**Kick-off: geared stepper actuator with turning table and brake**

Builders of index tables and small arms ask us for one bolt-on rotary axis, with no coupling or gearhead of their own to align. We will make a five-phase stepper motor with a 5:1 reducer, a turning output table and a brake that holds when the power is off. Plan for 3,000 a year, at a middle price.

**Performance**
- Permitted table torque 3.4 N m, top speed 360 rpm, endless turning
- Full steps of 0.144 degrees, and backlash within 20 arcmin either way with the motor powered
- Brake holds 3.5 N m at the table
- 10 kg payload, 98 N of thrust toward the motor, 382 N from the side at the table's face

**Interfaces**
- The machine locates the unit in a 60 H7 bore with four M5 screws on a 72 mm circle, or in a 44 H7 bore with four M4 on 53 mm. Either plate slides on over the table. The table's face stands 37.5 mm ahead of the first mounting face and 13.5 mm ahead of the second.
- The table offers four M4 threads on a 19 mm circle, 6 mm deep, and a 3 mm dowel hole at radius 15 mm.
- Customers have a five-phase driver, 24 V and 1.4 A a phase, and a 24 V brake supply. All leads leave on one side, behind the flange.

**Limits**
- 95 mm across and 150 mm long, without cables
- 2 kg
- Indoor indexing work, IP30, frequent stops, holding under current between moves

We are a motor and gearhead shop. Assembly is by hand, with small presses. There will be no new press tool for a sheet piece that we need fewer than 10,000 times a year.

# The design

**From the table back to the rotor**

3.4 N m at the table is 0.68 N m at the rotor through 5:1, or about 0.71 with 4% lost in the gears. Top speed makes the rotor turn at 1,800 rpm. A 50-tooth rotor with five phases steps 0.72 degrees, which gives the 0.144 asked for.

The reducer comes first. A plain pinion and wheel of module 0.5, with 18 and 90 teeth, puts the shafts 27 mm apart. A 60 mm motor then reaches 57 mm to one side of the table's axis, and with the flange's 41 mm on the other that makes 98, over the 95 allowed. One mesh would also carry 0.68 / 0.0045 = 151 N. A planetary stage keeps everything on one line and shares that force among three planets, 50 N each. Sun 18, planets 27 and fixed ring 72 give 1 + 72/18 = 5.

The worst gear load comes from the brake. It can grip with 1.35 N m, which is 100 N a tooth and 6.7 N m at the table. On the sun's 8.5 mm of engaged face that is about 76 MPa of bending and 700 MPa of contact pressure. Sun and planets are therefore hobbed from 16MnCr5, case-hardened and ground. The ring's contact is gentler, about 350 MPa, so tempered 42CrMo4 is enough, broached and nitrided. The planets run on HK0408 needle bearings, on 4 mm pins held at both ends.

**Holding the table straight**

382 N at the table's face acts 11.5 mm ahead of the front bearing's middle. With two 6805 bearings 12.5 mm apart, the front one takes 382 × 24 / 12.5 = 733 N, against a static rating of about 2.6 kN. A crossed-roller bearing would save length but costs more than two common ball bearings. With the axis horizontal, a 10 kg payload may hang about 69 mm ahead of the table before it loads the front bearing as much.

The inner spacer is 0.1 mm shorter than the outer one. The M4 centre screw clamps the table onto the inner rings, which takes up the bearings' play and loads them against each other. The carrier's journal stops 0.3 mm short of the table, so the clamp force really does pass through the rings. Two 3 mm dowels carry the torque into the table.

The housing is turned from 6061. A casting would still need its pilots, seats and faces turned, which is nearly all of it. The ring gear slips in and is held by four M3 screws and clocked by a dowel, because a press fit there could swell the 60 mm pilot around it. The table's rim is 43 mm, so a plate bored to 44 passes over it. Table, carrier and carrier plate are C45, and the table is nickel-plated. Behind the rim a stepped gap of 0.5 mm keeps grease in; IP30 needs no lip seal.

**A motor with 0.08 mm of air**

The stator has ten poles of four teeth. Neighbouring phases stand a fifth of a tooth pitch apart. The rotor is two stacks of 27 sheets with a neodymium ring between them. One sheet serves both stacks: its teeth stand a quarter pitch off the keyway, so turning a stack over gives the half pitch. The shaft is stainless 303, which is hardly magnetic and so does not short the ring.

The air gap is 0.08 mm, so centring decides the build. Both caps have spigots that enter the ground stator bore with 0.02 mm of play, and those same caps hold the two 608 bearings. A wave washer keeps the bearings free of rattle.

A product takes 64 stator sheets and 54 rotor sheets, 192,000 and 162,000 a year, which earns press tools. The carrier plate and the two brake plates are needed 3,000 times each, so they are cut without one. The caps and brake cover are die-cast A380, drafted, with about 0.5 mm left on the end faces that get turned. Insulators and bobbin are moulded in PA6-GF30.

**The brake, behind the motor**

A brake at the table would avoid the gear play, but 3.5 N m on a lining of 17 mm mean radius with friction 0.35 needs 3.5 / (2 × 0.35 × 0.017) = 294 N of spring. At the rotor 0.7 N m needs 59 N. I put it on the rotor's tail and fit six springs of just under 19 N, 113 N together. That gives 1.35 N m, and the 0.7 still holds at a friction of 0.19.

Lifting 113 N takes about 0.9 T at the inner pole, or some 100 ampere-turns across the two 0.1 mm gaps. At 21.6 V and 120 °C the 1,130-turn coil still gives about 240. Three spacers stand on the yoke's ground pole face and are ground as a set to suit armature and disc, so the gap needs no adjusting screw.

**Leads, building and service**

A five-core cable leaves the rear cap through a grommet trapped against the stator. A ring board joins the coils into the pentagon, with no cable splices. The two brake leads leave on the same side through a rubber sleeve potted into the yoke. The cover's notch is open at its rim, so the cover slides on and off over the sleeve.

Bearings, spacers, shim, snap ring and ring gear go into the housing from behind, and the finished carrier is pressed in after them. The table follows from the front. The motor is closed, magnetised and given its sun, then meshed in and held by four M4 screws from behind. Their tips stop 1 mm short of the flange's mounting face. The brake goes on last. Holes in both its plates let a key reach the yoke's screws, so the brake comes off its hub as one piece.

**Against the brief**

- **Torque, 3.4 N m:** to be tested. I estimate 0.73 N m at the rotor with four phases on and the magnet at 80 °C, which is 3.5 at the table. That margin is thin. If the test falls short, the motor's stacks must grow, and 16.5 mm of length is free for it.
- **Speed, 360 rpm:** to be tested with the driver. Torque falls with speed, and I do not promise 3.4 N m at the top.
- **Ratio, endless turning and step:** met, 5:1 and 0.144 degrees.
- **Backlash, 20 arcmin:** to be tested. On nominal sizes the gears give 9 either way and the table dowels' play up to 4 more; the needle bearings' clearance comes on top. On the brake alone, disc and armature play add 5 to 6.
- **Brake, 3.5 N m:** met by calculation, with friction down to 0.19.
- **Payload, thrust and side load:** met at the bearings. Thrust toward the motor is 98 N, with about 100 N of preload on top, against 650 N, a quarter of the static rating, for bearings this thin. It ends on the snap ring. With the axis horizontal, 10 kg may hang at most 3.4 / 98 = 0.035 m off the centre line, where it takes the whole permitted torque.
- **Mounting and table interfaces:** met, with one reservation. The front bearing is pressed in right under the 44 mm pilot. I turn that pilot 0.015 mm under size, and it must be gauged after pressing.
- **Driver and brake supply:** met, 1.4 A a phase and 24 V. **Leads:** met, all on one side.
- **Size:** met, 82 mm across and 133.5 long, against 95 and 150. **Mass:** met, 1.6 to 1.7 kg by estimate, against 2.
- **IP30:** met, the running gap at the table is 0.5 mm at most, and the test probe is 2.5.
- **Heat while holding under current:** to be tested.
- **Press tools:** met. **Price:** not costed.

Three points stay open. An emergency stop can put 6.7 N m on gears rated for 3.4; the teeth stand it, with about 310 MPa of bending and 1,300 of contact allowed for case-hardened steel, but this is a holding brake and not one for daily stopping. The buyer must tell us how often power will be cut on the move. Lining wear widens the magnet's gap, and I estimate that the coil stops lifting beyond 0.21 mm. How many stops use up those 0.11 mm must be worked out before release, to set when the disc is changed. And aluminium grows more than steel: at 50 °C of warming the bearing seat gains 37 × 0.000011 × 50 = 0.02 mm, its whole press fit, after which only the shoulder, shim and snap ring hold the outer rings. If the heat test shows the housing that warm, the rings need retaining compound, which isn't in the model yet.

design.py (build123d, millimetres) builds the pieces and their assembly, and ends with product, the parts list, where each made piece names the folder of its shop programs. Its other words: bodies: what moves as one, the first standing still; joins: how the copies of a body hold; joints: a tree, each at 0 in the pose drawn; after: joints that move first; flexible: thin and springy; stops: copies that meet at the end of a range; couples: gears, screws, belts and cables; springs: their two ends; cables: drawn only; order: each copy with the way it comes from, and how far; show: about six seconds of the product at work; stands: false if it is held, hung or bolted down; mounted: what a wall, door or bench holds; planet: wheels on a carrier; in_place: wound, tied or threaded where it sits; carries: the load of its use; yearly: how many are made in a year; spec: the ratings, loads, sizes and flows of such a product; drives: what moves each axis; tools: tool points with their payload. Part 1 of 2:

FILE: design.py
"""Rotary actuator: a five-phase hybrid stepper, a 5:1 planetary stage with an output table, and a power-off brake."""
import math

from build123d import *

# Gear head pieces have z forward from the motor's face; motor and brake pieces have z rearward.
# A turned contour is a list of (diameter, z) or (diameter, z, chamfer), with z rising.

EDGE = 0.3  # edge break and lead-in
FINE_EDGE = 0.2
SLIP = 0.02  # play of a pilot, taken off the shaft
PIN_TIGHT, STACK_TIGHT = 0.02, 0.01  # interference: dowels and needle cups; rotor stacks
BEARING_TIGHT, SEAT_TIGHT = 0.005, 0.02  # interference: inner rings (k5); the output bearings' outer rings (N7)
PITCH = {2.5: 0.45, 3: 0.5, 4: 0.7, 5: 0.8}  # ISO metric coarse
CLEARANCE_HOLE = {2.5: 2.9, 3: 3.4, 4: 4.5}
DRILL_POINT = 118

# Housing
FLANGE_D, FLANGE_T, FLANGE_EDGE = 82, 10, 0.5
BODY_PILOT_D, BODY_D, SHOULDER_Z = 60, 59.5, 34
NOSE_PILOT_D, NOSE_D, NOSE_Z = 44, 43, 44
PILOT_L, PILOT_UNDER = 3, 0.015  # both pilots are 0 to -0.025, for H7 bores
RELIEF_W, RELIEF_DEPTH = 0.5, 0.2
MOUNT_M, MOUNT_PCD = 5, 72
MOTOR_M, MOTOR_PCD = 4, 70
SHOULDER_M, SHOULDER_PCD, SHOULDER_THREAD = 4, 53, 8
DIAGONAL = 45
REGISTER_D, REGISTER_L = 56, 3.5  # centres the motor

# Table
TABLE_D, TABLE_T, TABLE_FACE_Z = 43, 3.2, 47.5
RECESS_D, RECESS_DEPTH = 13, 3.5
LOAD_M, LOAD_PCD, LOAD_THREAD = 4, 19, 6
LOAD_DRILLED = 7.2  # to a flat floor
LOCATOR_D, LOCATOR_R, LOCATOR_DEPTH = 3, 15, 3
CLAMP_D, CLAMP_T, CLAMP_EDGE = 12, 3, 0.5
CENTRE_M, CENTRE_HEAD_D, CENTRE_HEAD_H, CROSS_L, CROSS_W, CROSS_ANGLE = 4, 8.4, 2.7, 4.6, 1, 18
CENTRE_SCREW_L, CENTRE_THREAD = 16, 9
TABLE_PILOT_D, TABLE_PILOT_L = 13, 4  # enters the carrier
TABLE_BOSS_D, TABLE_BOSS_T, TABLE_NECK_D, MAZE_GAP = 36, 2.8, 33, 0.5  # stepped gap that keeps the grease in

# Output bearings
OUTPUT_BEARING = (25, 37, 7)  # 6805, clearance C3: bore, outside, width
INNER_LAND_D, OUTER_LAND_D, LAND_L = 28, 34, 0.8  # each shoulder touches one ring
BEARING_STOP_Z, SPACER_T, SHIM_BORE, SHIM_T = 39.5, 5.5, 33, 0.2
PRELOAD = 0.1  # the inner spacer is so much shorter than the outer: the centre screw takes up all play and loads the pair back to back with about 100 N
SNAP_T, SNAP_B, SNAP_GROOVE_D, SNAP_GROOVE_W, SNAP_GAP = 1.5, 2.3, 38.2, 1.6, 10  # snap ring SB 37
FRONT_BEARING_Z = BEARING_STOP_Z - OUTPUT_BEARING[2]
REAR_BEARING_Z = FRONT_BEARING_Z - SPACER_T - OUTPUT_BEARING[2]
FRONT_INNER_Z, REAR_INNER_Z = FRONT_BEARING_Z - PRELOAD / 2, REAR_BEARING_Z + PRELOAD / 2
TABLE_Z = FRONT_INNER_Z + OUTPUT_BEARING[2]
SNAP_Z = REAR_BEARING_Z - SHIM_T - SNAP_T

# Planetary stage
MODULE, PRESSURE_ANGLE, BACKLASH = 0.5, 20, 0.03
SUN_TEETH, PLANET_TEETH, PLANETS = 18, 27, 3
RING_TEETH = SUN_TEETH + 2 * PLANET_TEETH
RATIO = 1 + RING_TEETH / SUN_TEETH
ORBIT_R = MODULE * (SUN_TEETH + PLANET_TEETH) / 2
RING_D, RING_Z, RING_W = 50, 4, 10
RING_M, RING_SCREWS, RING_SCREW_R, RING_SCREW_L, RING_THREAD = 3, 4, 22, 16, 7  # the ring slips in and is screwed down, so it leaves the pilots at size
DOWEL_D, RING_DOWEL_L, RING_DOWEL_IN, RING_DOWEL_PLAY = 3, 12, 5, 0.1  # one dowel clocks the ring
TABLE_DOWEL_R, TABLE_DOWEL_L, TABLE_DOWEL_IN, TABLE_DOWEL_DEPTH = 9.5, 8, 4.5, 4
PLANET_W, PLANET_PLAY = 8.5, 0.1
# Needle bearing HK0408
NEEDLE_BEARING_BORE = 4  # shaft diameter, inside the needles
NEEDLE_BEARING_OD = 8  # outside diameter, once pressed in
NEEDLE_BEARING_L = 8  # width
NEEDLE_BEARING_NEEDLE = 1.5  # needle diameter
NEEDLE_BEARING_N = 8  # needles
NEEDLE_BEARING_WALL = 0.5  # cup wall
PLANET_PIN_D, PLANET_PIN_L, PLANET_PIN_IN = NEEDLE_BEARING_BORE, 16, 4
THRUST_D, THRUST_T = 11, 0.5
CARRIER_D, POCKET_D, SUN_ROOM_D, POST_D, POST_R = 32, 15.5, 12, 31, 1
HUB_ROOM_D, HUB_ROOM_DEPTH = 10, 4.5
PLATE_Z, PLATE_T, PLATE_BORE, PLATE_M, PLATE_SCREW_L, PLATE_THREAD = 1, 3, 11, 3, 8, 6.5
POST_ANGLE = 180 / PLANETS
POST_Z = PLATE_Z + PLATE_T
PLANET_Z = POST_Z + THRUST_T + PLANET_PLAY
CHEEK_Z = PLANET_Z + PLANET_W + PLANET_PLAY + THRUST_T
JOURNAL_END_Z = TABLE_Z - EDGE  # short of the table, so that the centre screw clamps the inner rings
CLAMP_Z = TABLE_FACE_Z - RECESS_DEPTH - CLAMP_T
SOCKET_Z = JOURNAL_END_Z - TABLE_PILOT_L
SUN_Z, SUN_W, SUN_BORE, SUN_HUB_D, SUN_HUB_L = 4.3, 9, 5, 7.6, 4
CROSS_PIN_D, CROSS_PIN_L, CROSS_PIN_WALL, CROSS_PIN_TAPER, CROSS_PIN_SLOT = 1.5, 8, 0.3, 0.35, 0.18
CROSS_PIN_Z = SUN_W + SUN_HUB_L / 2

# Motor outside
FRAME, FLAT_W, SCOOP, LOBE_R, SCOOP_R = 60, 38, 20.3, 3, 4
EAR_T, EAR_R, MOTOR_SCREW_L = 7, 5, 16
FRONT_CAP_L, STACK_L, REAR_CAP_L, REAR_EDGE_R = 11, 32, 16.5, 1.2
STACK_END = FRONT_CAP_L + STACK_L
MOTOR_L = STACK_END + REAR_CAP_L
DRAFT, CORE_DRAFT = 1, 3  # die castings lean
STOCK, CAST_R = 0.5, 1  # machining stock and inside radius of the castings
TIE_M, TIE_R, TIE_ANGLE, TIE_L, TIE_THREAD, TIE_SINK_D, TIE_SINK = 3, 30, 59, 50, 7, 6, 4.5

# Stator
SHEET_T, POLES, PHASES, POLE_TEETH = 0.5, 10, 5, 4
ROTOR_D, ROTOR_TEETH, AIR_GAP, GROOVE_D, GROOVE_SINK = 34, 50, 0.08, 1.4, 0.05  # rotor and stator teeth are about a third of their pitch wide
POLE_W, SHOE_R, YOKE_R, SHOE_ANGLE, PUNCH_R = 4.4, 18.8, 25.5, 12.1, 0.3  # a pole's end teeth are as wide as its inner ones
STATOR_BORE = ROTOR_D + 2 * AIR_GAP
SHEETS = round(STACK_L / SHEET_T)
POLE_PITCH, TOOTH_PITCH = 360 / POLES, 360 / ROTOR_TEETH
FIRST_POLE = POLE_PITCH / 2
LINER_PLAY, LINER_T, LINER_TIP_T, LINER_L, LINER_LIP = 0.1, 1.1, 0.8, 15.8, 4.6
SADDLE_T, GUARD_H, GUARD_TIP_T = 0.9, 4.2, 0.9
PEG_R, PEG_D, PEG_L, PEG_BOSS_D, PEG_ANGLES = 24.4, 1.5, 1.8, 2.4, (36, 108, 252, 324)  # an uneven pattern keys the board
COIL_W, COIL_BUILD, WIRE_D, WRAP_TURNS = 3.8, 2.6, 0.4, 2
TERMINAL_D, TERMINAL_L, TERMINAL_TIGHT, TERMINAL_R, TERMINAL_ANGLE = 0.8, 5, 0.01, 24.9, 5  # two pins a pole; a knurled foot grips without splitting the block
BLOCK_T, BLOCK_W, BLOCK_H, BLOCK_FLOOR = 2, 6.6, 3, 0.8  # holds a pole's two pins
BOARD_D, BOARD_BORE, BOARD_T, TERMINAL_HOLE_D, CORE_R, CORE_HOLE_D, PEG_HOLE_D = 52.4, 37, 1, 1.1, 22.3, 0.9, 1.8
BOARD_Z = STACK_END + GUARD_H

# Caps and rotor
MOTOR_BEARING = (8, 22, 7)  # 608
WAVE_D, WAVE_BORE, WAVE_T, WAVE_H = 21.6, 17.8, 0.3, 1.2  # at its working height; 2.06 when free
PRELOAD_SHIM_T = 0.2  # chosen to suit the stack's height
ROOM_D, FRONT_FLOOR, REAR_FLOOR, BOSS_D, BOSS_MOUTH_D, SHAFT_HOLE_D = 54, 3.5, 4.5, 34.9, 27, 16
SPIGOT_L, GEAR_SPIGOT_L, GEAR_SPIGOT_BORE, BRAKE_SPIGOT_L = 1, 3, 51.5, 1.2
FRONT_SEAT_Z, REAR_SEAT_Z = 2.5, 47.5  # front faces of the two bearings
ROTOR_SHEETS, MARK_D, MARK_R = 27, 2, 10  # in each of the two stacks
MAGNET = (14, 32, 2)  # bore, outside, width
MAGNET_PLAY = 0.1  # for its glue; the stacks stop on the shaft's collar, not on the magnet
ROTOR_SEAT_D, SEAT_LEAD_D, SHAFT_OUT, FLAT_L, FLAT_DEPTH = 10, 9.9, 23, 20, 0.5
KEY_B, KEY_L, KEY_IN_SHAFT, KEY_IN_HUB = 3, 32, 1.8, 1.4  # parallel key DIN 6885 A 3 x 3
COLLAR_D, COLLAR_L = MAGNET[0] - MAGNET_PLAY, MAGNET[2] + MAGNET_PLAY
ROTOR_MID, ROTOR_STACK_L = FRONT_CAP_L + STACK_L / 2, ROTOR_SHEETS * SHEET_T
COLLAR_Z, COLLAR_END = ROTOR_MID - COLLAR_L / 2, ROTOR_MID + COLLAR_L / 2
ROTOR_Z, ROTOR_END = COLLAR_Z - ROTOR_STACK_L, COLLAR_END + ROTOR_STACK_L
KEY_FLOOR, KEY_SEAT_B = ROTOR_SEAT_D / 2 - KEY_IN_SHAFT, KEY_B - PIN_TIGHT  # the shaft's keyway is P9
SHAFT_TIP_Z, SHAFT_END_Z = -(SUN_Z + SUN_W + SUN_HUB_L), MOTOR_L + SHAFT_OUT

CABLE_D, CORE_D, CABLE_Z, LEAD_D, LEAD_Z = 5, 1.3, 7, 1.5, 12
NOTCH_W, NOTCH_DEPTH, NOTCH_WALL, GROMMET_W, GROMMET_H, GROMMET_LIP = 7.4, 10.5, 2, 10, 11.5, 1.2
GROMMET_BORE, SLEEVE_SQUEEZE = 4.5, 0.2  # the rubber grips
SLEEVE_D, SLEEVE_BORE, SLEEVE_OUT = 5, 3.2, 10
SLEEVE_ROOT_R, SLEEVE_LIP_W, SLEEVE_LIP_T = 20, 8, 0.9

# Brake, z from the motor's rear face
COVER_D, COVER_L, COVER_R = 55, 26.5, 1
COVER_DRAFT = 0.5
COVER_BORE, COVER_CORE_DRAFT, COVER_SCREW_L = 51.6, 2, 5
COVER_PLAY = 0.2  # round its spigot, and at its rim, so that it seats on the pressure plate alone
YOKE_D, YOKE_L, YOKE_BORE, GROOVE_INNER_D, GROOVE_OUTER_D, YOKE_BACK = 48, 16, 16, 24, 35.5, 3
BRAKE_M, BRAKE_R, YOKE_SCREW_L, YOKE_SINK_D, YOKE_SINK, GUIDE_SCREW_L, GUIDE_THREAD = 2.5, 20.75, 12, 4.8, 8, 16, 8
BOBBIN_T, BOBBIN_L, BOBBIN_PLAY, BOBBIN_LEAN, BOBBIN_R, BRAKE_COIL_D = 0.8, 12.8, 0.2, 0.1, 0.4, 34.7
SPRINGS, SPRING_ANGLE, SPRING_D, SPRING_WIRE, SPRING_COILS, SPRING_FREE = 6, 30, 4, 0.65, 10, 15  # 19 N each
SPRING_HOLE_D, SPRING_HOLE = 4.3, 11
BRAKE_GAP = 0.1  # at 21.6 V and 120 C the coil still lifts the springs across 0.21
ARMATURE_T, PRESSURE_T, BRAKE_PLATE_BORE, KEY_HOLE_D, HEAD_SUNK = 2.8, 2.5, 16.2, 3, 0.05
DISC_D, DISC_T, LINING_BORE, DISC_RELIEF = 36, 2.5, 32, 0.2  # it rubs near its rim only, and holds 0.8 N m down to a friction of 0.21
GUIDES, GUIDE_D, GUIDE_BORE, GUIDE_PLAY, GUIDE_SEAT_D, GUIDE_SEAT, GUIDE_SPIGOT_L = 3, 4.8, 2.7, 0.1, 4, 1.5, 1.2
HUB_D, HUB_L, HUB_LEAD, SQUARE, SQUARE_L, SQUARE_PLAY, SQUARE_R, SET_M, SET_L = 15, 12, 0.6, 12, 5.5, 0.05, 1, 3, 4
COVER_ANGLE = 30
ARMATURE_Z = YOKE_L + BRAKE_GAP
DISC_Z = ARMATURE_Z + ARMATURE_T
PRESSURE_Z = DISC_Z + DISC_T
BRAKE_END_Z = PRESSURE_Z + PRESSURE_T
GUIDE_L = PRESSURE_Z - YOKE_L
SPRING_L = SPRING_HOLE + BRAKE_GAP
LEAD_SLOT_DEPTH = YOKE_L - LEAD_Z + SLEEVE_D / 2
SET_Z = (HUB_L - SQUARE_L) / 2
FLAT_ANGLES = (0, 90)

AXIS_HEIGHT = FLANGE_D / 2


def tan(angle):
    return math.tan(math.radians(angle))


def turn(point, angle):
    c, s = math.cos(math.radians(angle)), math.sin(math.radians(angle))
    return (point[0] * c - point[1] * s, point[0] * s + point[1] * c)


def polar(radius, angle):
    return turn((radius, 0), angle)


def around(count, first=0):
    return [first + k * 360 / count for k in range(count)]


def circle(radius, count, first=0):
    return [polar(radius, angle) for angle in around(count, first)]


def tip_d(teeth):
    return MODULE * (teeth + 2)


def contour(steps, inside=False):
    """A turned contour as (radius, z) points, with its chamfers cut."""
    face = 1 if inside else -1
    corners = [(d / 2, z, rest[0] if rest else 0) for d, z, *rest in steps]
    with_faces = [(corners[0][0] + face, corners[0][1]), *corners, (corners[-1][0] + face, corners[-1][1])]
    points = []
    for before, (r, z, size), after in zip(with_faces, corners, with_faces[2:]):
        for other in (before, after) if size else ():
            length = math.hypot(other[0] - r, other[1] - z)
            points.append((r + (other[0] - r) * size / length, z + (other[1] - z) * size / length))
        if not size:
            points.append((r, z))
    return points


def half_section(outside, inside=None):
    """The half section of a turned piece, to be revolved about z."""
    outer = contour(outside)
    inner = contour(inside, True) if inside else [(0, outer[0][1]), (0, outer[-1][1])]
    with BuildSketch(Plane.XZ) as half:
        Polygon(*outer, *inner[::-1], align=None)
    return half.sketch


def plain(d, length, edge=EDGE):
    return [(d, 0, edge), (d, length, edge)]


def rounded_polygon(corners):
    """A face through (x, y, radius) corners."""
    with BuildSketch() as shape:
        Polygon(*[(x, y) for x, y, _ in corners], align=None)
        for radius in sorted({r for *_, r in corners if r}):
            fillet([v for v in shape.vertices() if any(r == radius and math.hypot(v.X - x, v.Y - y) < 1e-6 for x, y, r in corners)], radius)
    return shape.sketch


def tap_drill(m):
    return m - PITCH[m]


def drilled_depth(m, thread):
    return thread + 3 * PITCH[m]


def ream_drill(d):
    return round(d - 0.2, 1)


def reamed_depth(depth):
    return depth + 0.6


def hole(d, depth, drill=None, drilled=None, mouth=FINE_EDGE, flat=False):
    """A hole down from z = 0 with a chamfered mouth; with drill, the pilot hole and its point or flat floor below it."""
    wall = [(d / 2 + mouth, 0), (d / 2, -mouth)] if mouth else [(d / 2, 0)]
    floor = [(drill / 2, -depth), (drill / 2, -drilled), (0, -drilled - (0 if flat else drill / 2 / tan(DRILL_POINT / 2)))] if drill else [(0, -depth)]
    with BuildPart() as cutter:
        with BuildSketch(Plane.XZ):
            Polygon((0, 0), *wall, (d / 2, -depth), *floor, align=None)
        revolve(axis=Axis.Z)
    return cutter.part


def tapped(m, thread):
    return hole(m, thread, tap_drill(m), drilled_depth(m, thread))


def reamed(d, depth):
    return hole(d, depth, ream_drill(d), reamed_depth(depth))


def sink_d(m, sunk=0):
    return 2.24 * m + 2 * sunk  # ISO 10642 head


def countersunk(m, depth, sunk=0):
    return hole(CLEARANCE_HOLE[m], depth, mouth=(sink_d(m, sunk) - CLEARANCE_HOLE[m]) / 2)


def rims(part, d):
    return part.edges().filter_by(GeomType.CIRCLE).filter_by(lambda edge: abs(edge.radius - d / 2) < 1e-6)


def from_below(z):
    return Locations(Location((0, 0, z), (180, 0, 0)))


def flank(teeth, r_from, r_to, thicker):
    """(radius, angle from the tooth's middle) along an involute flank."""
    pitch_r = MODULE * teeth / 2
    base_r = pitch_r * math.cos(math.radians(PRESSURE_ANGLE))
    involute = lambda r: math.tan(a := math.acos(base_r / r)) - a
    half = (math.pi * MODULE / 2 + thicker) / (2 * pitch_r) + involute(pitch_r)
    start = max(r_from, base_r)
    return [(r, math.degrees(half - involute(r))) for r in (start + (r_to - start) * k / 4 for k in range(5))]


def gear(teeth, root_d, top_d, thicker):
    """A spur gear's face, with a tooth on +x."""
    side, pitch = flank(teeth, root_d / 2, top_d / 2, thicker), 360 / teeth
    foot, top = side[0][1], side[-1][1]
    with BuildSketch() as face:
        with BuildLine():
            for middle in (k * pitch for k in range(teeth)):
                for way in (-1, 1):
                    Spline(*[polar(r, middle + way * a) for r, a in side])
                    if side[0][0] > root_d / 2:
                        Line(polar(root_d / 2, middle + way * foot), polar(side[0][0], middle + way * foot))
                CenterArc((0, 0), top_d / 2, middle - top, 2 * top)
                CenterArc((0, 0), root_d / 2, middle + foot, pitch - 2 * foot)
        make_face()
    return face.sketch


# Gear head

MAZE_Z = TABLE_FACE_Z - TABLE_T - TABLE_BOSS_T
BODY_LAND_D, NOSE_LAND_D, BEARING_SEAT_D = BODY_PILOT_D - PILOT_UNDER, NOSE_PILOT_D - PILOT_UNDER, OUTPUT_BEARING[1] - SEAT_TIGHT
HOUSING_OUTSIDE = [*plain(FLANGE_D, FLANGE_T, FLANGE_EDGE), (BODY_LAND_D, FLANGE_T), (BODY_LAND_D, FLANGE_T + PILOT_L),
                   (BODY_D, FLANGE_T + PILOT_L + (BODY_PILOT_D - BODY_D) / 2), (BODY_D, SHOULDER_Z, EDGE), (NOSE_LAND_D, SHOULDER_Z), (NOSE_LAND_D, SHOULDER_Z + PILOT_L),
                   (NOSE_D, SHOULDER_Z + PILOT_L + (NOSE_PILOT_D - NOSE_D) / 2), (NOSE_D, NOSE_Z, EDGE)]
HOUSING_INSIDE = [(REGISTER_D, 0, EDGE), (REGISTER_D, REGISTER_L), (RING_D, REGISTER_L, 2 * EDGE), (RING_D, RING_Z + RING_W), (BEARING_SEAT_D, RING_Z + RING_W, 2 * EDGE),
                  (BEARING_SEAT_D, BEARING_STOP_Z), (OUTER_LAND_D, BEARING_STOP_Z, FINE_EDGE), (OUTER_LAND_D, MAZE_Z - MAZE_GAP), (TABLE_BOSS_D + 2 * MAZE_GAP, MAZE_Z - MAZE_GAP),
                  (TABLE_BOSS_D + 2 * MAZE_GAP, NOSE_Z, EDGE)]
RELIEFS = [(BODY_PILOT_D, FLANGE_T), (NOSE_PILOT_D, SHOULDER_Z)]
RING_DOWEL_AT = polar(RING_SCREW_R, DIAGONAL)
STANDING = (Align.CENTER, Align.CENTER, Align.MIN)


def make_housing():
    with BuildPart() as housing:
        revolve(half_section(HOUSING_OUTSIDE, HOUSING_INSIDE), Axis.Z)
        for d, z in RELIEFS:  # a mounting plate seats flat past these
            revolve(half_section([(d + 1, z), (d + 1, z + RELIEF_W)], [(d - 2 * RELIEF_DEPTH, z), (d - 2 * RELIEF_DEPTH, z + RELIEF_W)]), Axis.Z, mode=Mode.SUBTRACT)
        with Locations((0, 0, SNAP_Z)):  # snap ring groove
            Cylinder(SNAP_GROOVE_D / 2, SNAP_GROOVE_W, align=STANDING, mode=Mode.SUBTRACT)
        with Locations((0, 0, FLANGE_T), Location((0, 0, 0), (180, 0, 0))):
            with PolarLocations(MOUNT_PCD / 2, 4):
                add(hole(MOUNT_M, FLANGE_T), mode=Mode.SUBTRACT)
            with PolarLocations(MOTOR_PCD / 2, 4, DIAGONAL):
                add(hole(MOTOR_M, FLANGE_T), mode=Mode.SUBTRACT)
        with Locations((0, 0, SHOULDER_Z)), PolarLocations(SHOULDER_PCD / 2, 4, DIAGONAL):
            add(tapped(SHOULDER_M, SHOULDER_THREAD), mode=Mode.SUBTRACT)
        with from_below(RING_Z + RING_W), PolarLocations(RING_SCREW_R, RING_SCREWS):
            add(tapped(RING_M, RING_THREAD), mode=Mode.SUBTRACT)
        with Locations(RING_DOWEL_AT), from_below(RING_Z + RING_W):
            add(reamed(DOWEL_D - PIN_TIGHT, RING_DOWEL_IN), mode=Mode.SUBTRACT)
    return housing.part


TABLE_H, TABLE_SEAT = TABLE_FACE_Z - TABLE_Z, CLAMP_Z - TABLE_Z  # its z = 0 lies on the front bearing
TABLE_OUTSIDE = [(TABLE_PILOT_D - SLIP, -TABLE_PILOT_L, EDGE), (TABLE_PILOT_D - SLIP, 0), (INNER_LAND_D, 0, FINE_EDGE), (INNER_LAND_D, LAND_L), (TABLE_NECK_D, LAND_L, EDGE),
                 (TABLE_NECK_D, MAZE_Z - TABLE_Z), (TABLE_BOSS_D, MAZE_Z - TABLE_Z, EDGE), (TABLE_BOSS_D, TABLE_H - TABLE_T), (TABLE_D, TABLE_H - TABLE_T, FINE_EDGE), (TABLE_D, TABLE_H, EDGE)]
TABLE_INSIDE = [(CLEARANCE_HOLE[CENTRE_M], -TABLE_PILOT_L), (CLEARANCE_HOLE[CENTRE_M], TABLE_SEAT), (RECESS_D, TABLE_SEAT), (RECESS_D, TABLE_H, EDGE)]


def make_table():
    with BuildPart() as table:
        revolve(half_section(TABLE_OUTSIDE, TABLE_INSIDE), Axis.Z)
        with Locations((0, 0, TABLE_H)):
            with PolarLocations(LOAD_PCD / 2, 4, DIAGONAL):
                add(hole(LOAD_M, LOAD_THREAD, tap_drill(LOAD_M), LOAD_DRILLED, flat=True), mode=Mode.SUBTRACT)
            with Locations((0, LOCATOR_R)):
                add(reamed(LOCATOR_D, LOCATOR_DEPTH), mode=Mode.SUBTRACT)
        with from_below(0), PolarLocations(TABLE_DOWEL_R, 2):  # two dowels bring the carrier's torque
            add(reamed(DOWEL_D + SLIP, TABLE_DOWEL_DEPTH), mode=Mode.SUBTRACT)
    return table.part


CENTRE_CONE_Z = CLAMP_T - CENTRE_HEAD_H  # where the head's cone would meet the shank
CLAMP_SINK_D = CENTRE_HEAD_D + FINE_EDGE
CLAMP_OUTSIDE = [(CLAMP_D, 0, EDGE), (CLAMP_D, CLAMP_T, CLAMP_EDGE)]
CLAMP_INSIDE = [(CLEARANCE_HOLE[CENTRE_M], 0), (CLEARANCE_HOLE[CENTRE_M], CENTRE_CONE_Z + (CLEARANCE_HOLE[CENTRE_M] - CENTRE_M) / 2),
                (CLAMP_SINK_D, CENTRE_CONE_Z + (CLAMP_SINK_D - CENTRE_M) / 2), (CLAMP_SINK_D, CLAMP_T)]


def make_clamp_washer():
    with BuildPart() as washer:
        revolve(half_section(CLAMP_OUTSIDE, CLAMP_INSIDE), Axis.Z)
    return washer.part


CARRIER_JOURNAL_D = OUTPUT_BEARING[0] + BEARING_TIGHT


def carrier_outside(grind=0):
    journal = CARRIER_JOURNAL_D + 2 * grind
    return [(CARRIER_D, POST_Z, FINE_EDGE), (CARRIER_D, REAR_INNER_Z - LAND_L, EDGE), (INNER_LAND_D, REAR_INNER_Z - LAND_L), (INNER_LAND_D, REAR_INNER_Z),
            (journal, REAR_INNER_Z), (journal, JOURNAL_END_Z, EDGE + FINE_EDGE + grind)]


def carrier_posts():
    """What stands between the planets."""
    with BuildSketch() as posts:
        Circle(POST_D / 2)
        Circle(SUN_ROOM_D / 2, mode=Mode.SUBTRACT)
        with PolarLocations(ORBIT_R, PLANETS):
            Circle(POCKET_D / 2, mode=Mode.SUBTRACT)
        fillet([v for v in posts.vertices()], POST_R)
    return posts.sketch


def make_carrier():
    with BuildPart() as carrier:
        revolve(half_section(carrier_outside()), Axis.Z)
        with BuildSketch(Plane.XY.offset(POST_Z)):
            Circle(CARRIER_D)
            add(carrier_posts(), mode=Mode.SUBTRACT)
        extrude(amount=CHEEK_Z - POST_Z, mode=Mode.SUBTRACT)
        with from_below(CHEEK_Z):
            add(hole(HUB_ROOM_D, HUB_ROOM_DEPTH, mouth=0), mode=Mode.SUBTRACT)
            with PolarLocations(ORBIT_R, PLANETS):
                add(reamed(PLANET_PIN_D - PIN_TIGHT, PLANET_PIN_IN), mode=Mode.SUBTRACT)
        with from_below(POST_Z), PolarLocations(ORBIT_R, PLANETS, POST_ANGLE):
            add(tapped(PLATE_M, PLATE_THREAD), mode=Mode.SUBTRACT)
        with Locations((0, 0, JOURNAL_END_Z)), PolarLocations(TABLE_DOWEL_R, 2):
            add(reamed(DOWEL_D - PIN_TIGHT, TABLE_DOWEL_IN), mode=Mode.SUBTRACT)
        with Locations((0, 0, JOURNAL_END_Z)):
            add(hole(TABLE_PILOT_D, TABLE_PILOT_L, mouth=EDGE), mode=Mode.SUBTRACT)
        with Locations((0, 0, SOCKET_Z)):
            add(tapped(CENTRE_M, CENTRE_THREAD), mode=Mode.SUBTRACT)
    return carrier.part


def make_carrier_plate():
    with BuildPart() as plate:
        with BuildSketch():
            Circle(CARRIER_D / 2)
            Circle(PLATE_BORE / 2, mode=Mode.SUBTRACT)
        extrude(amount=PLATE_T)
        with Locations((0, 0, PLATE_T)), PolarLocations(ORBIT_R, PLANETS):
            add(hole(PLANET_PIN_D + SLIP, PLATE_T), mode=Mode.SUBTRACT)
        with from_below(0), PolarLocations(ORBIT_R, PLANETS, POST_ANGLE):
            add(countersunk(PLATE_M, PLATE_T), mode=Mode.SUBTRACT)
    return plate.part


SPACER_PLAY, SPACER_RIB_D = 0.1, 33.5  # the rib centres the inner spacer in the outer until the journal finds it
INNER_SPACER_T = SPACER_T - PRELOAD
OUTER_SPACER = ([(OUTPUT_BEARING[1] - SPACER_PLAY, 0), (OUTPUT_BEARING[1] - SPACER_PLAY, SPACER_T, EDGE)], [(OUTER_LAND_D, 0), (OUTER_LAND_D, SPACER_T, FINE_EDGE)])


def inner_spacer_contours(grind=0):
    low, high = -grind, INNER_SPACER_T + grind
    return ([(INNER_LAND_D, low), (INNER_LAND_D, LAND_L), (SPACER_RIB_D, LAND_L, 2 * EDGE), (SPACER_RIB_D, INNER_SPACER_T - LAND_L, 2 * EDGE), (INNER_LAND_D, INNER_SPACER_T - LAND_L), (INNER_LAND_D, high)],
            [(OUTPUT_BEARING[0] + SPACER_PLAY, z, EDGE + grind) for z in (low, high)])


def make_inner_spacer():  # its length is ground to suit the pair of bearings, and sets their preload
    with BuildPart() as spacer:
        revolve(half_section(*inner_spacer_contours()), Axis.Z)
    return spacer.part


def make_outer_spacer():
    with BuildPart() as spacer:
        revolve(half_section(*OUTER_SPACER), Axis.Z)
    return spacer.part


RING_TIP_D, RING_ROOT_D = MODULE * (RING_TEETH - 2), MODULE * (RING_TEETH + 2.5)
RING_OUTSIDE, RING_INSIDE = plain(RING_D - SLIP, RING_W, 2 * EDGE), plain(RING_TIP_D, RING_W)


def make_ring_gear():
    with BuildPart() as ring:
        revolve(half_section(RING_OUTSIDE, RING_INSIDE), Axis.Z)
        extrude(gear(RING_TEETH, RING_TIP_D - FINE_EDGE, RING_ROOT_D, BACKLASH), amount=RING_W, mode=Mode.SUBTRACT)
        with PolarLocations(RING_SCREW_R, RING_SCREWS):
            Hole(CLEARANCE_HOLE[RING_M] / 2)
        with Locations((*RING_DOWEL_AT, RING_W)):
            add(hole(DOWEL_D + RING_DOWEL_PLAY, RING_W), mode=Mode.SUBTRACT)
    return ring.part


def tooth_gaps(teeth):
    with BuildSketch() as gaps:
        Circle(tip_d(teeth) / 2 + MODULE)
        add(gear(teeth, MODULE * (teeth - 2.5), tip_d(teeth) + MODULE / 5, -BACKLASH), mode=Mode.SUBTRACT)
    return gaps.sketch


PLANET_OUTSIDE, PLANET_BORE = plain(tip_d(PLANET_TEETH), PLANET_W), NEEDLE_BEARING_OD - PIN_TIGHT


def make_planet():
    with BuildPart() as planet:
        revolve(half_section(PLANET_OUTSIDE, plain(PLANET_BORE, PLANET_W)), Axis.Z)
        extrude(tooth_gaps(PLANET_TEETH), amount=PLANET_W, mode=Mode.SUBTRACT)
    return planet.part


SUN_L = SUN_W + SUN_HUB_L
SUN_OUTSIDE = [*plain(tip_d(SUN_TEETH), SUN_W), (SUN_HUB_D, SUN_W), (SUN_HUB_D, SUN_L, EDGE)]


def make_sun():  # a slip fit, bonded and pinned, leaves its thin rim unstressed
    with BuildPart() as sun:
        revolve(half_section(SUN_OUTSIDE, plain(SUN_BORE, SUN_L)), Axis.Z)
        extrude(tooth_gaps(SUN_TEETH), amount=SUN_W, mode=Mode.SUBTRACT)
        with Locations(Location((0, 0, CROSS_PIN_Z), (0, 90, 0))):
            Hole(CROSS_PIN_D / 2)
    return sun.part


# Motor

MOTOR_CORNERS = [(*turn((x, y), quarter), r) for quarter in range(0, 360, 90)
                 for x, y, r in ((FRAME / 2, FLAT_W / 2, LOBE_R), (SCOOP, SCOOP, SCOOP_R), (FLAT_W / 2, FRAME / 2, LOBE_R))]
STATOR_SPIGOT_D = STATOR_BORE - SLIP
TIE_HOLE_D = TIE_M + 0.2


def winding_room(depth):
    """The ring-shaped room for the coil ends, from the rough joint face at z = -STOCK up to depth."""
    lean = (depth + STOCK) * tan(CORE_DRAFT)
    corners = [(BOSS_D / 2, -STOCK, 0), (ROOM_D / 2, -STOCK, 0), (ROOM_D / 2 - lean, depth, CAST_R), (BOSS_D / 2 + lean, depth, CAST_R)]
    with BuildPart() as room:
        revolve(Plane.XZ * rounded_polygon(corners), Axis.Z)
    return room.part


def cap_core(mouth, seat, through):
    """The cored bearing pocket, from the rough end of the boss; mouth, seat and through are its three depths."""
    top, lean = -SPIGOT_L - STOCK, tan(CORE_DRAFT)
    pocket, shaft = MOTOR_BEARING[1] / 2 - STOCK / 2, SHAFT_HOLE_D / 2 - STOCK
    return Plane.XZ * rounded_polygon([(0, top, 0), (BOSS_MOUTH_D / 2, top, 0), (BOSS_MOUTH_D / 2 - lean * (mouth - top), mouth - STOCK, CAST_R), (pocket, mouth - STOCK, 0),
                                       (pocket - lean * (seat - mouth), seat - STOCK, CAST_R), (shaft, seat - STOCK, 0), (shaft - lean * (through - seat), through, 0), (0, through, 0)])


def cap_bore(mouth, seat, through):
    return [(MOTOR_BEARING[1], mouth - STOCK, EDGE + FINE_EDGE), (MOTOR_BEARING[1], seat), (SHAFT_HOLE_D, seat, FINE_EDGE), (SHAFT_HOLE_D, through)]


CAP_JOINT = [(STATOR_SPIGOT_D, -SPIGOT_L, FINE_EDGE), (STATOR_SPIGOT_D, 0), (2 * FRAME, 0)]  # the turned face and spigot toward the stator
FRONT_POCKET = (FRONT_CAP_L - FRONT_SEAT_Z - MOTOR_BEARING[2], FRONT_CAP_L - FRONT_SEAT_Z, FRONT_CAP_L)
REAR_POCKET = (REAR_SEAT_Z - STACK_END, REAR_SEAT_Z - STACK_END + MOTOR_BEARING[2] + WAVE_H + PRELOAD_SHIM_T, REAR_CAP_L + STOCK)
FRONT_CAP_OUTSIDE = [*CAP_JOINT, (2 * FRAME, FRONT_CAP_L), (REGISTER_D - SLIP, FRONT_CAP_L), (REGISTER_D - SLIP, FRONT_CAP_L + GEAR_SPIGOT_L, EDGE)]
REAR_CAP_OUTSIDE = [*CAP_JOINT, (2 * FRAME, REAR_CAP_L), (COVER_BORE - COVER_PLAY, REAR_CAP_L), (COVER_BORE - COVER_PLAY, REAR_CAP_L + BRAKE_SPIGOT_L, EDGE)]
YOKE_SEAT = [(YOKE_D, REAR_CAP_L), (YOKE_D, REAR_CAP_L + BRAKE_SPIGOT_L, EDGE)]


def cap_boss():
    return half_section([(BOSS_D - 2 * SPIGOT_L * tan(CORE_DRAFT), -SPIGOT_L - STOCK), (BOSS_D, -STOCK)])


def front_cap_casting():
    """Both caps have z = 0 on the stator; this one's z runs forward."""
    parting = FRONT_CAP_L + STOCK
    tip, lean = parting + GEAR_SPIGOT_L, 2 * GEAR_SPIGOT_L * tan(CORE_DRAFT)
    with BuildPart() as casting:
        with BuildSketch(Plane.XY.offset(parting)):
            add(rounded_polygon(MOTOR_CORNERS))
        extrude(amount=-(parting + STOCK), taper=DRAFT)
        with BuildSketch(Plane.XY.offset(parting)):
            RectangleRounded(FRAME, FRAME, EAR_R)
        extrude(amount=-(EAR_T + STOCK), taper=DRAFT)
        revolve(cap_boss(), Axis.Z)
        revolve(half_section([(REGISTER_D + 2 * STOCK, parting), (REGISTER_D + 2 * STOCK - lean, tip)]), Axis.Z)
        fillet(rims(casting, REGISTER_D + 2 * STOCK), CAST_R)
        recess = [(0, FRONT_CAP_L, 0), ((GEAR_SPIGOT_BORE - lean) / 2, FRONT_CAP_L, CAST_R), (GEAR_SPIGOT_BORE / 2, tip, 0), (0, tip, 0)]
        revolve(Plane.XZ * rounded_polygon(recess), Axis.Z, mode=Mode.SUBTRACT)
        add(winding_room(FRONT_CAP_L - FRONT_FLOOR), mode=Mode.SUBTRACT)
        revolve(cap_core(*FRONT_POCKET), Axis.Z, mode=Mode.SUBTRACT)
        with BuildSketch(Plane.XY.offset(parting)):
            with PolarLocations(MOTOR_PCD / 2, 4, DIAGONAL):
                Circle(CLEARANCE_HOLE[MOTOR_M] / 2 - FINE_EDGE / 2)
        extrude(amount=-(EAR_T + STOCK), taper=-CORE_DRAFT * 2 / 3, mode=Mode.SUBTRACT)
    return casting.part


def make_front_cap():
    with BuildPart() as cap:
        add(front_cap_casting())
        revolve(half_section(FRONT_CAP_OUTSIDE), Axis.Z, mode=Mode.INTERSECT)
        revolve(half_section([(2 * r, z) for r, z in contour(cap_bore(*FRONT_POCKET), True)]), Axis.Z, mode=Mode.SUBTRACT)
        with from_below(0), PolarLocations(TIE_R, 4, TIE_ANGLE):
            add(tapped(TIE_M, TIE_THREAD), mode=Mode.SUBTRACT)
    return cap.part


def rear_cap_block():
    with BuildPart() as block:
        with BuildSketch(Plane.XY.offset(-STOCK)):
            add(rounded_polygon(MOTOR_CORNERS))
        extrude(amount=REAR_CAP_L + 2 * STOCK, taper=DRAFT)
        fillet(block.edges().group_by(Axis.Z)[-1], REAR_EDGE_R)
    return block.part


def grommet_seat():
    """The notch in the rear cap's wall, and the flat behind it."""
    with BuildPart() as seat:
        with BuildSketch(Plane.XY.offset(-STOCK)), Locations((-FRAME / 2, 0)):
            Rectangle(4 * NOTCH_WALL, NOTCH_W)
        extrude(amount=NOTCH_DEPTH + STOCK, taper=CORE_DRAFT / 2)
        with BuildSketch(Plane.XY.offset(-STOCK)), Locations((NOTCH_WALL - FRAME / 2, 0)):
            Rectangle(3 * NOTCH_WALL, GROMMET_W + 1, align=(Align.MIN, Align.CENTER))
        extrude(amount=GROMMET_H + FINE_EDGE + STOCK, taper=DRAFT)
    return seat.part


def rear_cap_casting():
    face = REAR_CAP_L + STOCK
    tip, lean = face + BRAKE_SPIGOT_L, 2 * BRAKE_SPIGOT_L * tan(CORE_DRAFT)
    with BuildPart() as casting:
        add(rear_cap_block())
        revolve(cap_boss(), Axis.Z)
        revolve(half_section([(COVER_BORE + 2 * STOCK, face), (COVER_BORE + 2 * STOCK - lean, tip)], [(YOKE_D - 2 * STOCK - lean, face), (YOKE_D - 2 * STOCK, tip)]), Axis.Z)
        add(winding_room(REAR_CAP_L - REAR_FLOOR), mode=Mode.SUBTRACT)
        revolve(cap_core(*REAR_POCKET), Axis.Z, mode=Mode.SUBTRACT)
        add(grommet_seat(), mode=Mode.SUBTRACT)
    return casting.part


def make_rear_cap():
    with BuildPart() as cap:
        add(rear_cap_casting())
        revolve(half_section(REAR_CAP_OUTSIDE), Axis.Z, mode=Mode.INTERSECT)
        for bore in (cap_bore(*REAR_POCKET), YOKE_SEAT):
            revolve(half_section([(2 * r, z) for r, z in contour(bore, True)]), Axis.Z, mode=Mode.SUBTRACT)
        with Locations((0, 0, REAR_CAP_L)):
            with PolarLocations(TIE_R, 4, TIE_ANGLE):
                CounterBoreHole(CLEARANCE_HOLE[TIE_M] / 2, TIE_SINK_D / 2, TIE_SINK)
            with PolarLocations(BRAKE_R, 4, DIAGONAL):
                add(hole(BRAKE_M, REAR_FLOOR), mode=Mode.SUBTRACT)
    return cap.part


def make_grommet():
    with BuildPart() as grommet:
        with BuildSketch(), Locations((-FRAME / 2 - GROMMET_LIP, 0)):
            Rectangle(NOTCH_WALL + 2 * GROMMET_LIP, GROMMET_W, align=(Align.MIN, Align.CENTER))
        extrude(amount=GROMMET_H, taper=DRAFT / 2)
        add(rear_cap_block() - grommet_seat() - winding_room(REAR_CAP_L - REAR_FLOOR), mode=Mode.SUBTRACT)
        with Locations(Location((-FRAME / 2, 0, CABLE_Z), (0, 90, 0))):
            Hole(GROMMET_BORE / 2)
    return grommet.part


def pole_angle(pole):
    return FIRST_POLE + pole * POLE_PITCH


def tooth_shift(pole):
    """Each phase's teeth stand a fifth of a pitch off its neighbour's, so the pentagon is balanced and has ten even steps a pitch; opposite poles are alike."""
    return (PHASES // 2 - pole % PHASES) * TOOTH_PITCH / PHASES


def slot_corners(pole):
    """The winding slot that follows this pole."""
    def side(k, way):
        edge = tooth_shift(k) + way * SHOE_ANGLE
        own = [(*polar(STATOR_BORE / 2 - 1, edge), PUNCH_R), (SHOE_R, SHOE_R * tan(edge), PUNCH_R), (SHOE_R, way * POLE_W / 2, PUNCH_R), (YOKE_R, way * POLE_W / 2, PUNCH_R)]
        return [(*turn((x, y), pole_angle(k)), r) for x, y, r in own]
    return [*side(pole, 1), (*turn((YOKE_R, YOKE_R * tan(POLE_PITCH / 2)), pole_angle(pole)), PUNCH_R), *side(pole + 1, -1)[::-1]]


STATOR_GROOVES = [polar(STATOR_BORE / 2 + GROOVE_SINK, pole_angle(pole) + tooth_shift(pole) + (k + 1 - POLE_TEETH / 2) * TOOTH_PITCH)
                  for pole in range(POLES) for k in range(POLE_TEETH - 1)]


def make_lamination():
    with BuildPart() as lamination:
        with BuildSketch():
            add(rounded_polygon(MOTOR_CORNERS))
            Circle(STATOR_BORE / 2, mode=Mode.SUBTRACT)  # bore, slots, teeth and tie holes
            add([rounded_polygon(slot_corners(pole)) for pole in range(POLES)], mode=Mode.SUBTRACT)
            with Locations(*STATOR_GROOVES):
                Circle(GROOVE_D / 2, mode=Mode.SUBTRACT)
            with PolarLocations(TIE_R, 4, TIE_ANGLE):
                Circle(TIE_HOLE_D / 2, mode=Mode.SUBTRACT)
        extrude(amount=SHEET_T)
    return lamination.part


def liner_outline(thickness):
    """The section of a slot's liner, which lies about +x and is open toward the bore."""
    lean = (LINER_T - thickness) / 2
    def wall(inset):
        back = YOKE_R - inset
        half = [turn(p, -POLE_PITCH / 2) for p in ((SHOE_R + inset, LINER_LIP - lean), (SHOE_R + inset, POLE_W / 2 + inset), (back, POLE_W / 2 + inset))]
        return [*half, (back / math.cos(math.radians(POLE_PITCH / 2)), 0), *[(x, -y) for x, y in half[::-1]]]
    return wall(LINER_PLAY + lean) + wall(LINER_PLAY + LINER_T - lean)[::-1]


COIL_INSET = LINER_PLAY + LINER_T
BLOCK_X = SHOE_R + COIL_INSET + COIL_W
TERMINALS = [polar(TERMINAL_R, way * TERMINAL_ANGLE) for way in (-1, 1)]  # of the pole on +x
ALL_TERMINALS = [turn(pin, pole_angle(pole)) for pole in range(POLES) for pin in TERMINALS]


def make_insulator():  # z = 0 lies on the stack's end
    lean = (LINER_T - GUARD_TIP_T) / 2
    with BuildPart() as liner:
        for z, thickness in ((0, LINER_T), (-LINER_L, LINER_TIP_T)):
            with BuildSketch(Plane.XY.offset(z)):
                Polygon(*liner_outline(thickness), align=None)
        loft(ruled=True)
    with BuildPart() as saddle:
        with Locations((SHOE_R + LINER_PLAY, 0, 0)):
            Box(YOKE_R - SHOE_R - 2 * LINER_PLAY - LINER_T / 2, POLE_W + 2 * COIL_INSET, SADDLE_T, align=(Align.MIN, Align.CENTER, Align.MIN))
        with BuildSketch(), Locations((SHOE_R + LINER_PLAY + LINER_T / 2, 0)):
            Rectangle(LINER_T, 2 * LINER_LIP)
        extrude(amount=GUARD_H, taper=math.degrees(math.atan(lean / GUARD_H)))
    with BuildPart() as insulator:
        for inset, way, mode in ((LINER_PLAY, 1, Mode.ADD), (COIL_INSET, -1, Mode.SUBTRACT)):  # the outer guard wall
            for z, shift in ((0, 0), (GUARD_H, way * lean)):
                with BuildSketch(Plane.XY.offset(z)):
                    RegularPolygon(YOKE_R - inset - shift, POLES, major_radius=False)
            loft(ruled=True, mode=mode)
        with PolarLocations(0, POLES, FIRST_POLE):
            add(saddle.part)
        with PolarLocations(0, POLES):
            add(liner.part)
        with PolarLocations(BLOCK_X + BLOCK_T / 2, POLES, FIRST_POLE):  # the terminal blocks, and room above them for the wraps
            Box(BLOCK_T, BLOCK_W, BLOCK_H, align=STANDING)
            with Locations((0, 0, BLOCK_H)):
                Box(BLOCK_T, BLOCK_W, GUARD_H, align=STANDING, mode=Mode.SUBTRACT)
        with Locations(*[(*pin, BLOCK_H) for pin in ALL_TERMINALS]):
            Hole((TERMINAL_D - TERMINAL_TIGHT) / 2, BLOCK_H - BLOCK_FLOOR)
        with Locations(*[polar(PEG_R, angle) for angle in PEG_ANGLES]):
            Cone(PEG_BOSS_D / 2 + lean, PEG_BOSS_D / 2, GUARD_H, align=STANDING)
            with Locations((0, 0, GUARD_H)):
                Cylinder(PEG_D / 2, PEG_L, align=STANDING)
        chamfer(insulator.edges().group_by(Axis.Z)[-1], FINE_EDGE)
    return insulator.part


def make_coil():  # round the pole on +x, z = 0 in the middle of the stack; all ten are wound in one sense
    wide, long = POLE_W + 2 * COIL_INSET, STACK_L + 2 * SADDLE_T
    with BuildPart() as coil:
        with BuildSketch(Plane.YZ.offset(SHOE_R + COIL_INSET)):
            RectangleRounded(wide + 2 * COIL_BUILD, long + 2 * COIL_BUILD, COIL_BUILD)
            Rectangle(wide, long, mode=Mode.SUBTRACT)
        extrude(amount=COIL_W)
        with BuildSketch(Plane.XY.offset(STACK_L / 2 + BLOCK_H + WIRE_D / 2)), Locations(*TERMINALS):  # start and finish are wrapped round their pins
            Circle(TERMINAL_D / 2 + WIRE_D)
            Rectangle(BLOCK_T, WIRE_D, align=(Align.MAX, Align.CENTER))
            Circle(TERMINAL_D / 2, mode=Mode.SUBTRACT)
        extrude(amount=WRAP_TURNS * WIRE_D)
    return coil.part


CORE_ANGLES = [k * 2 * POLE_PITCH for k in range(PHASES)]  # the pentagon's corners
CORE_COLOURS = ("blue", "orange", "black", "red", "green")  # each phase leads three corners on: blue, red, orange, green, black


def make_connection_board():
    with BuildPart() as board:
        with BuildSketch():
            Circle(BOARD_D / 2)
            Circle(BOARD_BORE / 2, mode=Mode.SUBTRACT)
            with Locations(*[polar(PEG_R, angle) for angle in PEG_ANGLES]):
                Circle(PEG_HOLE_D / 2, mode=Mode.SUBTRACT)
            with Locations(*ALL_TERMINALS):
                Circle(TERMINAL_HOLE_D / 2, mode=Mode.SUBTRACT)
            with Locations(*[polar(CORE_R, angle) for angle in CORE_ANGLES]):
                Circle(CORE_HOLE_D / 2, mode=Mode.SUBTRACT)
        extrude(amount=BOARD_T)
    return board.part


NOSE_SEAT_D, JOURNAL_D, STACK_SEAT_D, TAIL_D = SUN_BORE - SLIP, MOTOR_BEARING[0] + BEARING_TIGHT, ROTOR_SEAT_D + STACK_TIGHT, MOTOR_BEARING[0] - SLIP
JOURNAL_Z, TAIL_Z = FRONT_SEAT_Z + MOTOR_BEARING[2], REAR_SEAT_Z + MOTOR_BEARING[2] + 1


def shaft_outside(grind=0):
    """Each stack comes from its own end over a loose lead, finds the key, and is pressed on its seat up to the collar."""
    nose, journal, seat, tail = (d + 2 * grind for d in (NOSE_SEAT_D, JOURNAL_D, STACK_SEAT_D, TAIL_D))
    return [(nose, SHAFT_TIP_Z, EDGE + grind), (nose, -SUN_Z), (journal, -SUN_Z, EDGE + grind), (journal, JOURNAL_Z), (SEAT_LEAD_D, JOURNAL_Z, FINE_EDGE), (SEAT_LEAD_D, ROTOR_Z - EDGE),
            (seat, ROTOR_Z), (seat, COLLAR_Z), (COLLAR_D, COLLAR_Z, FINE_EDGE), (COLLAR_D, COLLAR_END, FINE_EDGE), (seat, COLLAR_END), (seat, ROTOR_END),
            (SEAT_LEAD_D, ROTOR_END + EDGE), (SEAT_LEAD_D, REAR_SEAT_Z, FINE_EDGE), (journal, REAR_SEAT_Z), (journal, TAIL_Z), (tail, TAIL_Z + EDGE), (tail, SHAFT_END_Z, EDGE + grind)]

def make_shaft():
    with BuildPart() as shaft:
        revolve(half_section(shaft_outside()), Axis.Z)
        with BuildSketch(Plane.YZ.offset(KEY_FLOOR)), Locations((0, ROTOR_MID)):
            SlotOverall(KEY_L, KEY_SEAT_B, rotation=90)
        extrude(amount=COLLAR_D, mode=Mode.SUBTRACT)
        with Locations(*[Location((*polar(MOTOR_BEARING[0] / 2, angle), SHAFT_END_Z - FLAT_L), (0, 0, angle)) for angle in FLAT_ANGLES]):
            Box(2 * FLAT_DEPTH, MOTOR_BEARING[0], FLAT_L, align=STANDING, mode=Mode.SUBTRACT)
        with Locations(Location((0, 0, -SUN_Z - CROSS_PIN_Z), (0, 90, 0))):
            Hole(CROSS_PIN_D / 2)
    return shaft.part


ROTOR_GROOVES = circle(ROTOR_D / 2 - GROOVE_SINK, ROTOR_TEETH, TOOTH_PITCH / 4)
ROTOR_MARKS = circle(MARK_R, 2, DIAGONAL)
KEYWAY = [(x, way * (KEY_B + SLIP) / 2, PUNCH_R) for x, way in ((KEY_FLOOR, -1), (ROTOR_SEAT_D / 2 + KEY_IN_HUB, -1), (ROTOR_SEAT_D / 2 + KEY_IN_HUB, 1), (KEY_FLOOR, 1))]


def make_rotor_lamination():  # its teeth stand a quarter pitch off the keyway, so two stacks set face to face on one key are half a pitch apart
    with BuildPart() as lamination:
        with BuildSketch():
            Circle(ROTOR_D / 2)
            Circle(ROTOR_SEAT_D / 2, mode=Mode.SUBTRACT)
            add(rounded_polygon(KEYWAY), mode=Mode.SUBTRACT)
            with Locations(*ROTOR_GROOVES):
                Circle(GROOVE_D / 2, mode=Mode.SUBTRACT)
            with Locations(*ROTOR_MARKS):
                Circle(MARK_D / 2, mode=Mode.SUBTRACT)
        extrude(amount=SHEET_T)
    return lamination.part


# Brake

YOKE_OUTSIDE, YOKE_INSIDE = plain(YOKE_D - 3 * SLIP, YOKE_L), plain(YOKE_BORE, YOKE_L)


def make_yoke():
    with BuildPart() as yoke:
        revolve(half_section(YOKE_OUTSIDE, YOKE_INSIDE), Axis.Z)
        with BuildSketch(Plane.XY.offset(YOKE_BACK)):
            Circle(GROOVE_OUTER_D / 2)
            Circle(GROOVE_INNER_D / 2, mode=Mode.SUBTRACT)
        extrude(amount=YOKE_L, mode=Mode.SUBTRACT)
        with Locations((-BRAKE_R, 0, YOKE_L)):
            Box(YOKE_D / 4, SLEEVE_D, 2 * LEAD_SLOT_DEPTH, mode=Mode.SUBTRACT)
        with Locations((0, 0, YOKE_L)):
            with PolarLocations(BRAKE_R, 4, DIAGONAL):
                CounterBoreHole(CLEARANCE_HOLE[BRAKE_M] / 2, YOKE_SINK_D / 2, YOKE_SINK)
            with PolarLocations(BRAKE_R, SPRINGS, SPRING_ANGLE):
                Hole(SPRING_HOLE_D / 2, SPRING_HOLE)
            with PolarLocations(BRAKE_R, GUIDES):
                Hole(GUIDE_SEAT_D / 2, GUIDE_SEAT)
        with Locations((0, 0, YOKE_L - GUIDE_SEAT)), PolarLocations(BRAKE_R, GUIDES):
            add(tapped(BRAKE_M, GUIDE_THREAD), mode=Mode.SUBTRACT)
    return yoke.part


BOBBIN_BORE, BOBBIN_D = GROOVE_INNER_D + BOBBIN_PLAY, GROOVE_OUTER_D - 2 * BOBBIN_PLAY
BOBBIN_TUBE_D = BOBBIN_BORE + 2 * (BOBBIN_T + BOBBIN_LEAN)
BOBBIN_OUTSIDE = [(BOBBIN_D, 0), (BOBBIN_D, BOBBIN_T), (BOBBIN_TUBE_D, BOBBIN_T + 2 * BOBBIN_LEAN), (BOBBIN_TUBE_D, BOBBIN_L - BOBBIN_T - 2 * BOBBIN_LEAN),
                  (BOBBIN_D, BOBBIN_L - BOBBIN_T), (BOBBIN_D, BOBBIN_L)]
BOBBIN_INSIDE = [(BOBBIN_BORE + 2 * BOBBIN_LEAN, 0), (BOBBIN_BORE, BOBBIN_L)]


def make_bobbin():
    with BuildPart() as bobbin:
        revolve(half_section(BOBBIN_OUTSIDE, BOBBIN_INSIDE), Axis.Z)
        fillet(rims(bobbin, BOBBIN_TUBE_D), BOBBIN_R)
    return bobbin.part


def make_brake_coil():
    cheek = BOBBIN_T + 2 * BOBBIN_LEAN
    with BuildPart() as coil:
        with BuildSketch(Plane.XY.offset(cheek)):
            Circle(BRAKE_COIL_D / 2)
            Circle(BOBBIN_TUBE_D / 2, mode=Mode.SUBTRACT)
        extrude(amount=BOBBIN_L - 2 * cheek)
        fillet(rims(coil, BOBBIN_TUBE_D), BOBBIN_R)
    return coil.part


def brake_plate():
    """Four holes let a key reach the yoke's screws, so that the brake comes off whole."""
    with BuildSketch() as outline:
        Circle(YOKE_D / 2)
        Circle(BRAKE_PLATE_BORE / 2, mode=Mode.SUBTRACT)
        with PolarLocations(BRAKE_R, 4, DIAGONAL):
            Circle(KEY_HOLE_D / 2, mode=Mode.SUBTRACT)
    return outline.sketch


def make_armature():  # three reamed holes slide on the spacers
    with BuildPart() as armature:
        extrude(brake_plate(), amount=ARMATURE_T)
        with PolarLocations(BRAKE_R, GUIDES):
            Hole((GUIDE_D + GUIDE_PLAY) / 2)
    return armature.part


def disc_blank(stock):
    web, mouth, square = LINING_BORE - 2 * DISC_RELIEF, LINING_BORE + 2 * stock, SQUARE + SQUARE_PLAY - 2 * stock
    with BuildPart() as disc:
        revolve(half_section([(DISC_D, -stock), (DISC_D, DISC_T + stock)]), Axis.Z)
        revolve(half_section([(mouth, -stock), (web, DISC_RELIEF)]), Axis.Z, mode=Mode.SUBTRACT)
        revolve(half_section([(web, DISC_T - DISC_RELIEF), (mouth, DISC_T + stock)]), Axis.Z, mode=Mode.SUBTRACT)
        with BuildSketch():
            RectangleRounded(square, square, SQUARE_R)
        extrude(amount=DISC_T, mode=Mode.SUBTRACT)
    return disc.part


def make_friction_disc():
    return disc_blank(0)


def make_pressure_plate():
    with BuildPart() as plate:
        extrude(brake_plate(), amount=PRESSURE_T)
        with Locations((0, 0, PRESSURE_T)), PolarLocations(BRAKE_R, GUIDES):
            add(countersunk(BRAKE_M, PRESSURE_T, HEAD_SUNK), mode=Mode.SUBTRACT)
        with PolarLocations(BRAKE_R, GUIDES, COVER_ANGLE):
            Hole(BRAKE_M / 2)
    return plate.part


def guide_outside(grind=0):
    spigot = GUIDE_SEAT_D - GUIDE_PLAY
    return [(spigot, -GUIDE_SPIGOT_L, FINE_EDGE), (spigot, 0), (GUIDE_D, 0), (GUIDE_D, GUIDE_L + grind, EDGE + grind)]


def make_guide_spacer():  # its shoulder stands on the ground pole face; a set of three is ground to suit armature and disc, and so sets the air gap
    with BuildPart() as spacer:
        revolve(half_section(guide_outside(), [(GUIDE_BORE, -GUIDE_SPIGOT_L), (GUIDE_BORE, GUIDE_L)]), Axis.Z)
    return spacer.part


def make_brake_spring():
    with BuildPart() as spring:
        revolve(half_section(plain(SPRING_D, SPRING_L, 0), plain(SPRING_D - 2 * SPRING_WIRE, SPRING_L, 0)), Axis.Z)
    return spring.part


HUB_OUTSIDE, HUB_INSIDE = [(HUB_D, 0, EDGE), (HUB_D, HUB_L, HUB_LEAD)], plain(MOTOR_BEARING[0], HUB_L)


def make_brake_hub():
    with BuildPart() as hub:
        revolve(half_section(HUB_OUTSIDE, HUB_INSIDE), Axis.Z)
        with BuildSketch(Plane.XY.offset(HUB_L)):
            Circle(HUB_D)
            Rectangle(SQUARE, SQUARE, mode=Mode.SUBTRACT)
        extrude(amount=-SQUARE_L, mode=Mode.SUBTRACT)
        with BuildSketch(Plane.XY.offset(HUB_L - HUB_LEAD - SQUARE)):  # the flats' lead-in centres the disc
            Rectangle(3 * SQUARE, 3 * SQUARE)
        extrude(amount=SQUARE + HUB_LEAD, taper=45, mode=Mode.INTERSECT)
        with Locations(*[Plane((*polar(HUB_D / 2, angle), SET_Z), z_dir=(*polar(1, angle), 0)) for angle in FLAT_ANGLES]):
            add(hole(SET_M, HUB_D / 2, mouth=0), mode=Mode.SUBTRACT)
    return hub.part


COVER_CAST_BORE = COVER_BORE - STOCK
COVER_RIM = [(COVER_D, COVER_PLAY, EDGE), (COVER_D, COVER_L)]
COVER_REGISTER = [(COVER_BORE, COVER_PLAY, EDGE), (COVER_BORE, 2 * BRAKE_SPIGOT_L), (COVER_BORE - 4 * STOCK, 2 * BRAKE_SPIGOT_L + 2 * STOCK)]


def lead_notch(width):
    """The leads' way through the cover's wall. It is open to the rim, so the cover slides on over the sleeve."""
    foot = width / 2 + (LEAD_Z + STOCK) * tan(COVER_CORE_DRAFT)
    with BuildPart() as notch:
        with BuildSketch(Plane.YZ.offset(-SLEEVE_ROOT_R)):
            Polygon((-foot, -STOCK), (foot, -STOCK), (width / 2, LEAD_Z), (-width / 2, LEAD_Z), align=None)
            with Locations((0, LEAD_Z)):
                Circle(width / 2)
        extrude(amount=-COVER_D / 2)
    return notch.part


def brake_cover_block():
    outside = [(0, -STOCK, 0), (COVER_D / 2, -STOCK, 0), (COVER_D / 2 - (COVER_L + STOCK) * tan(COVER_DRAFT), COVER_L, COVER_R), (0, COVER_L, 0)]
    with BuildPart() as block:
        revolve(Plane.XZ * rounded_polygon(outside), Axis.Z)
    return block.part
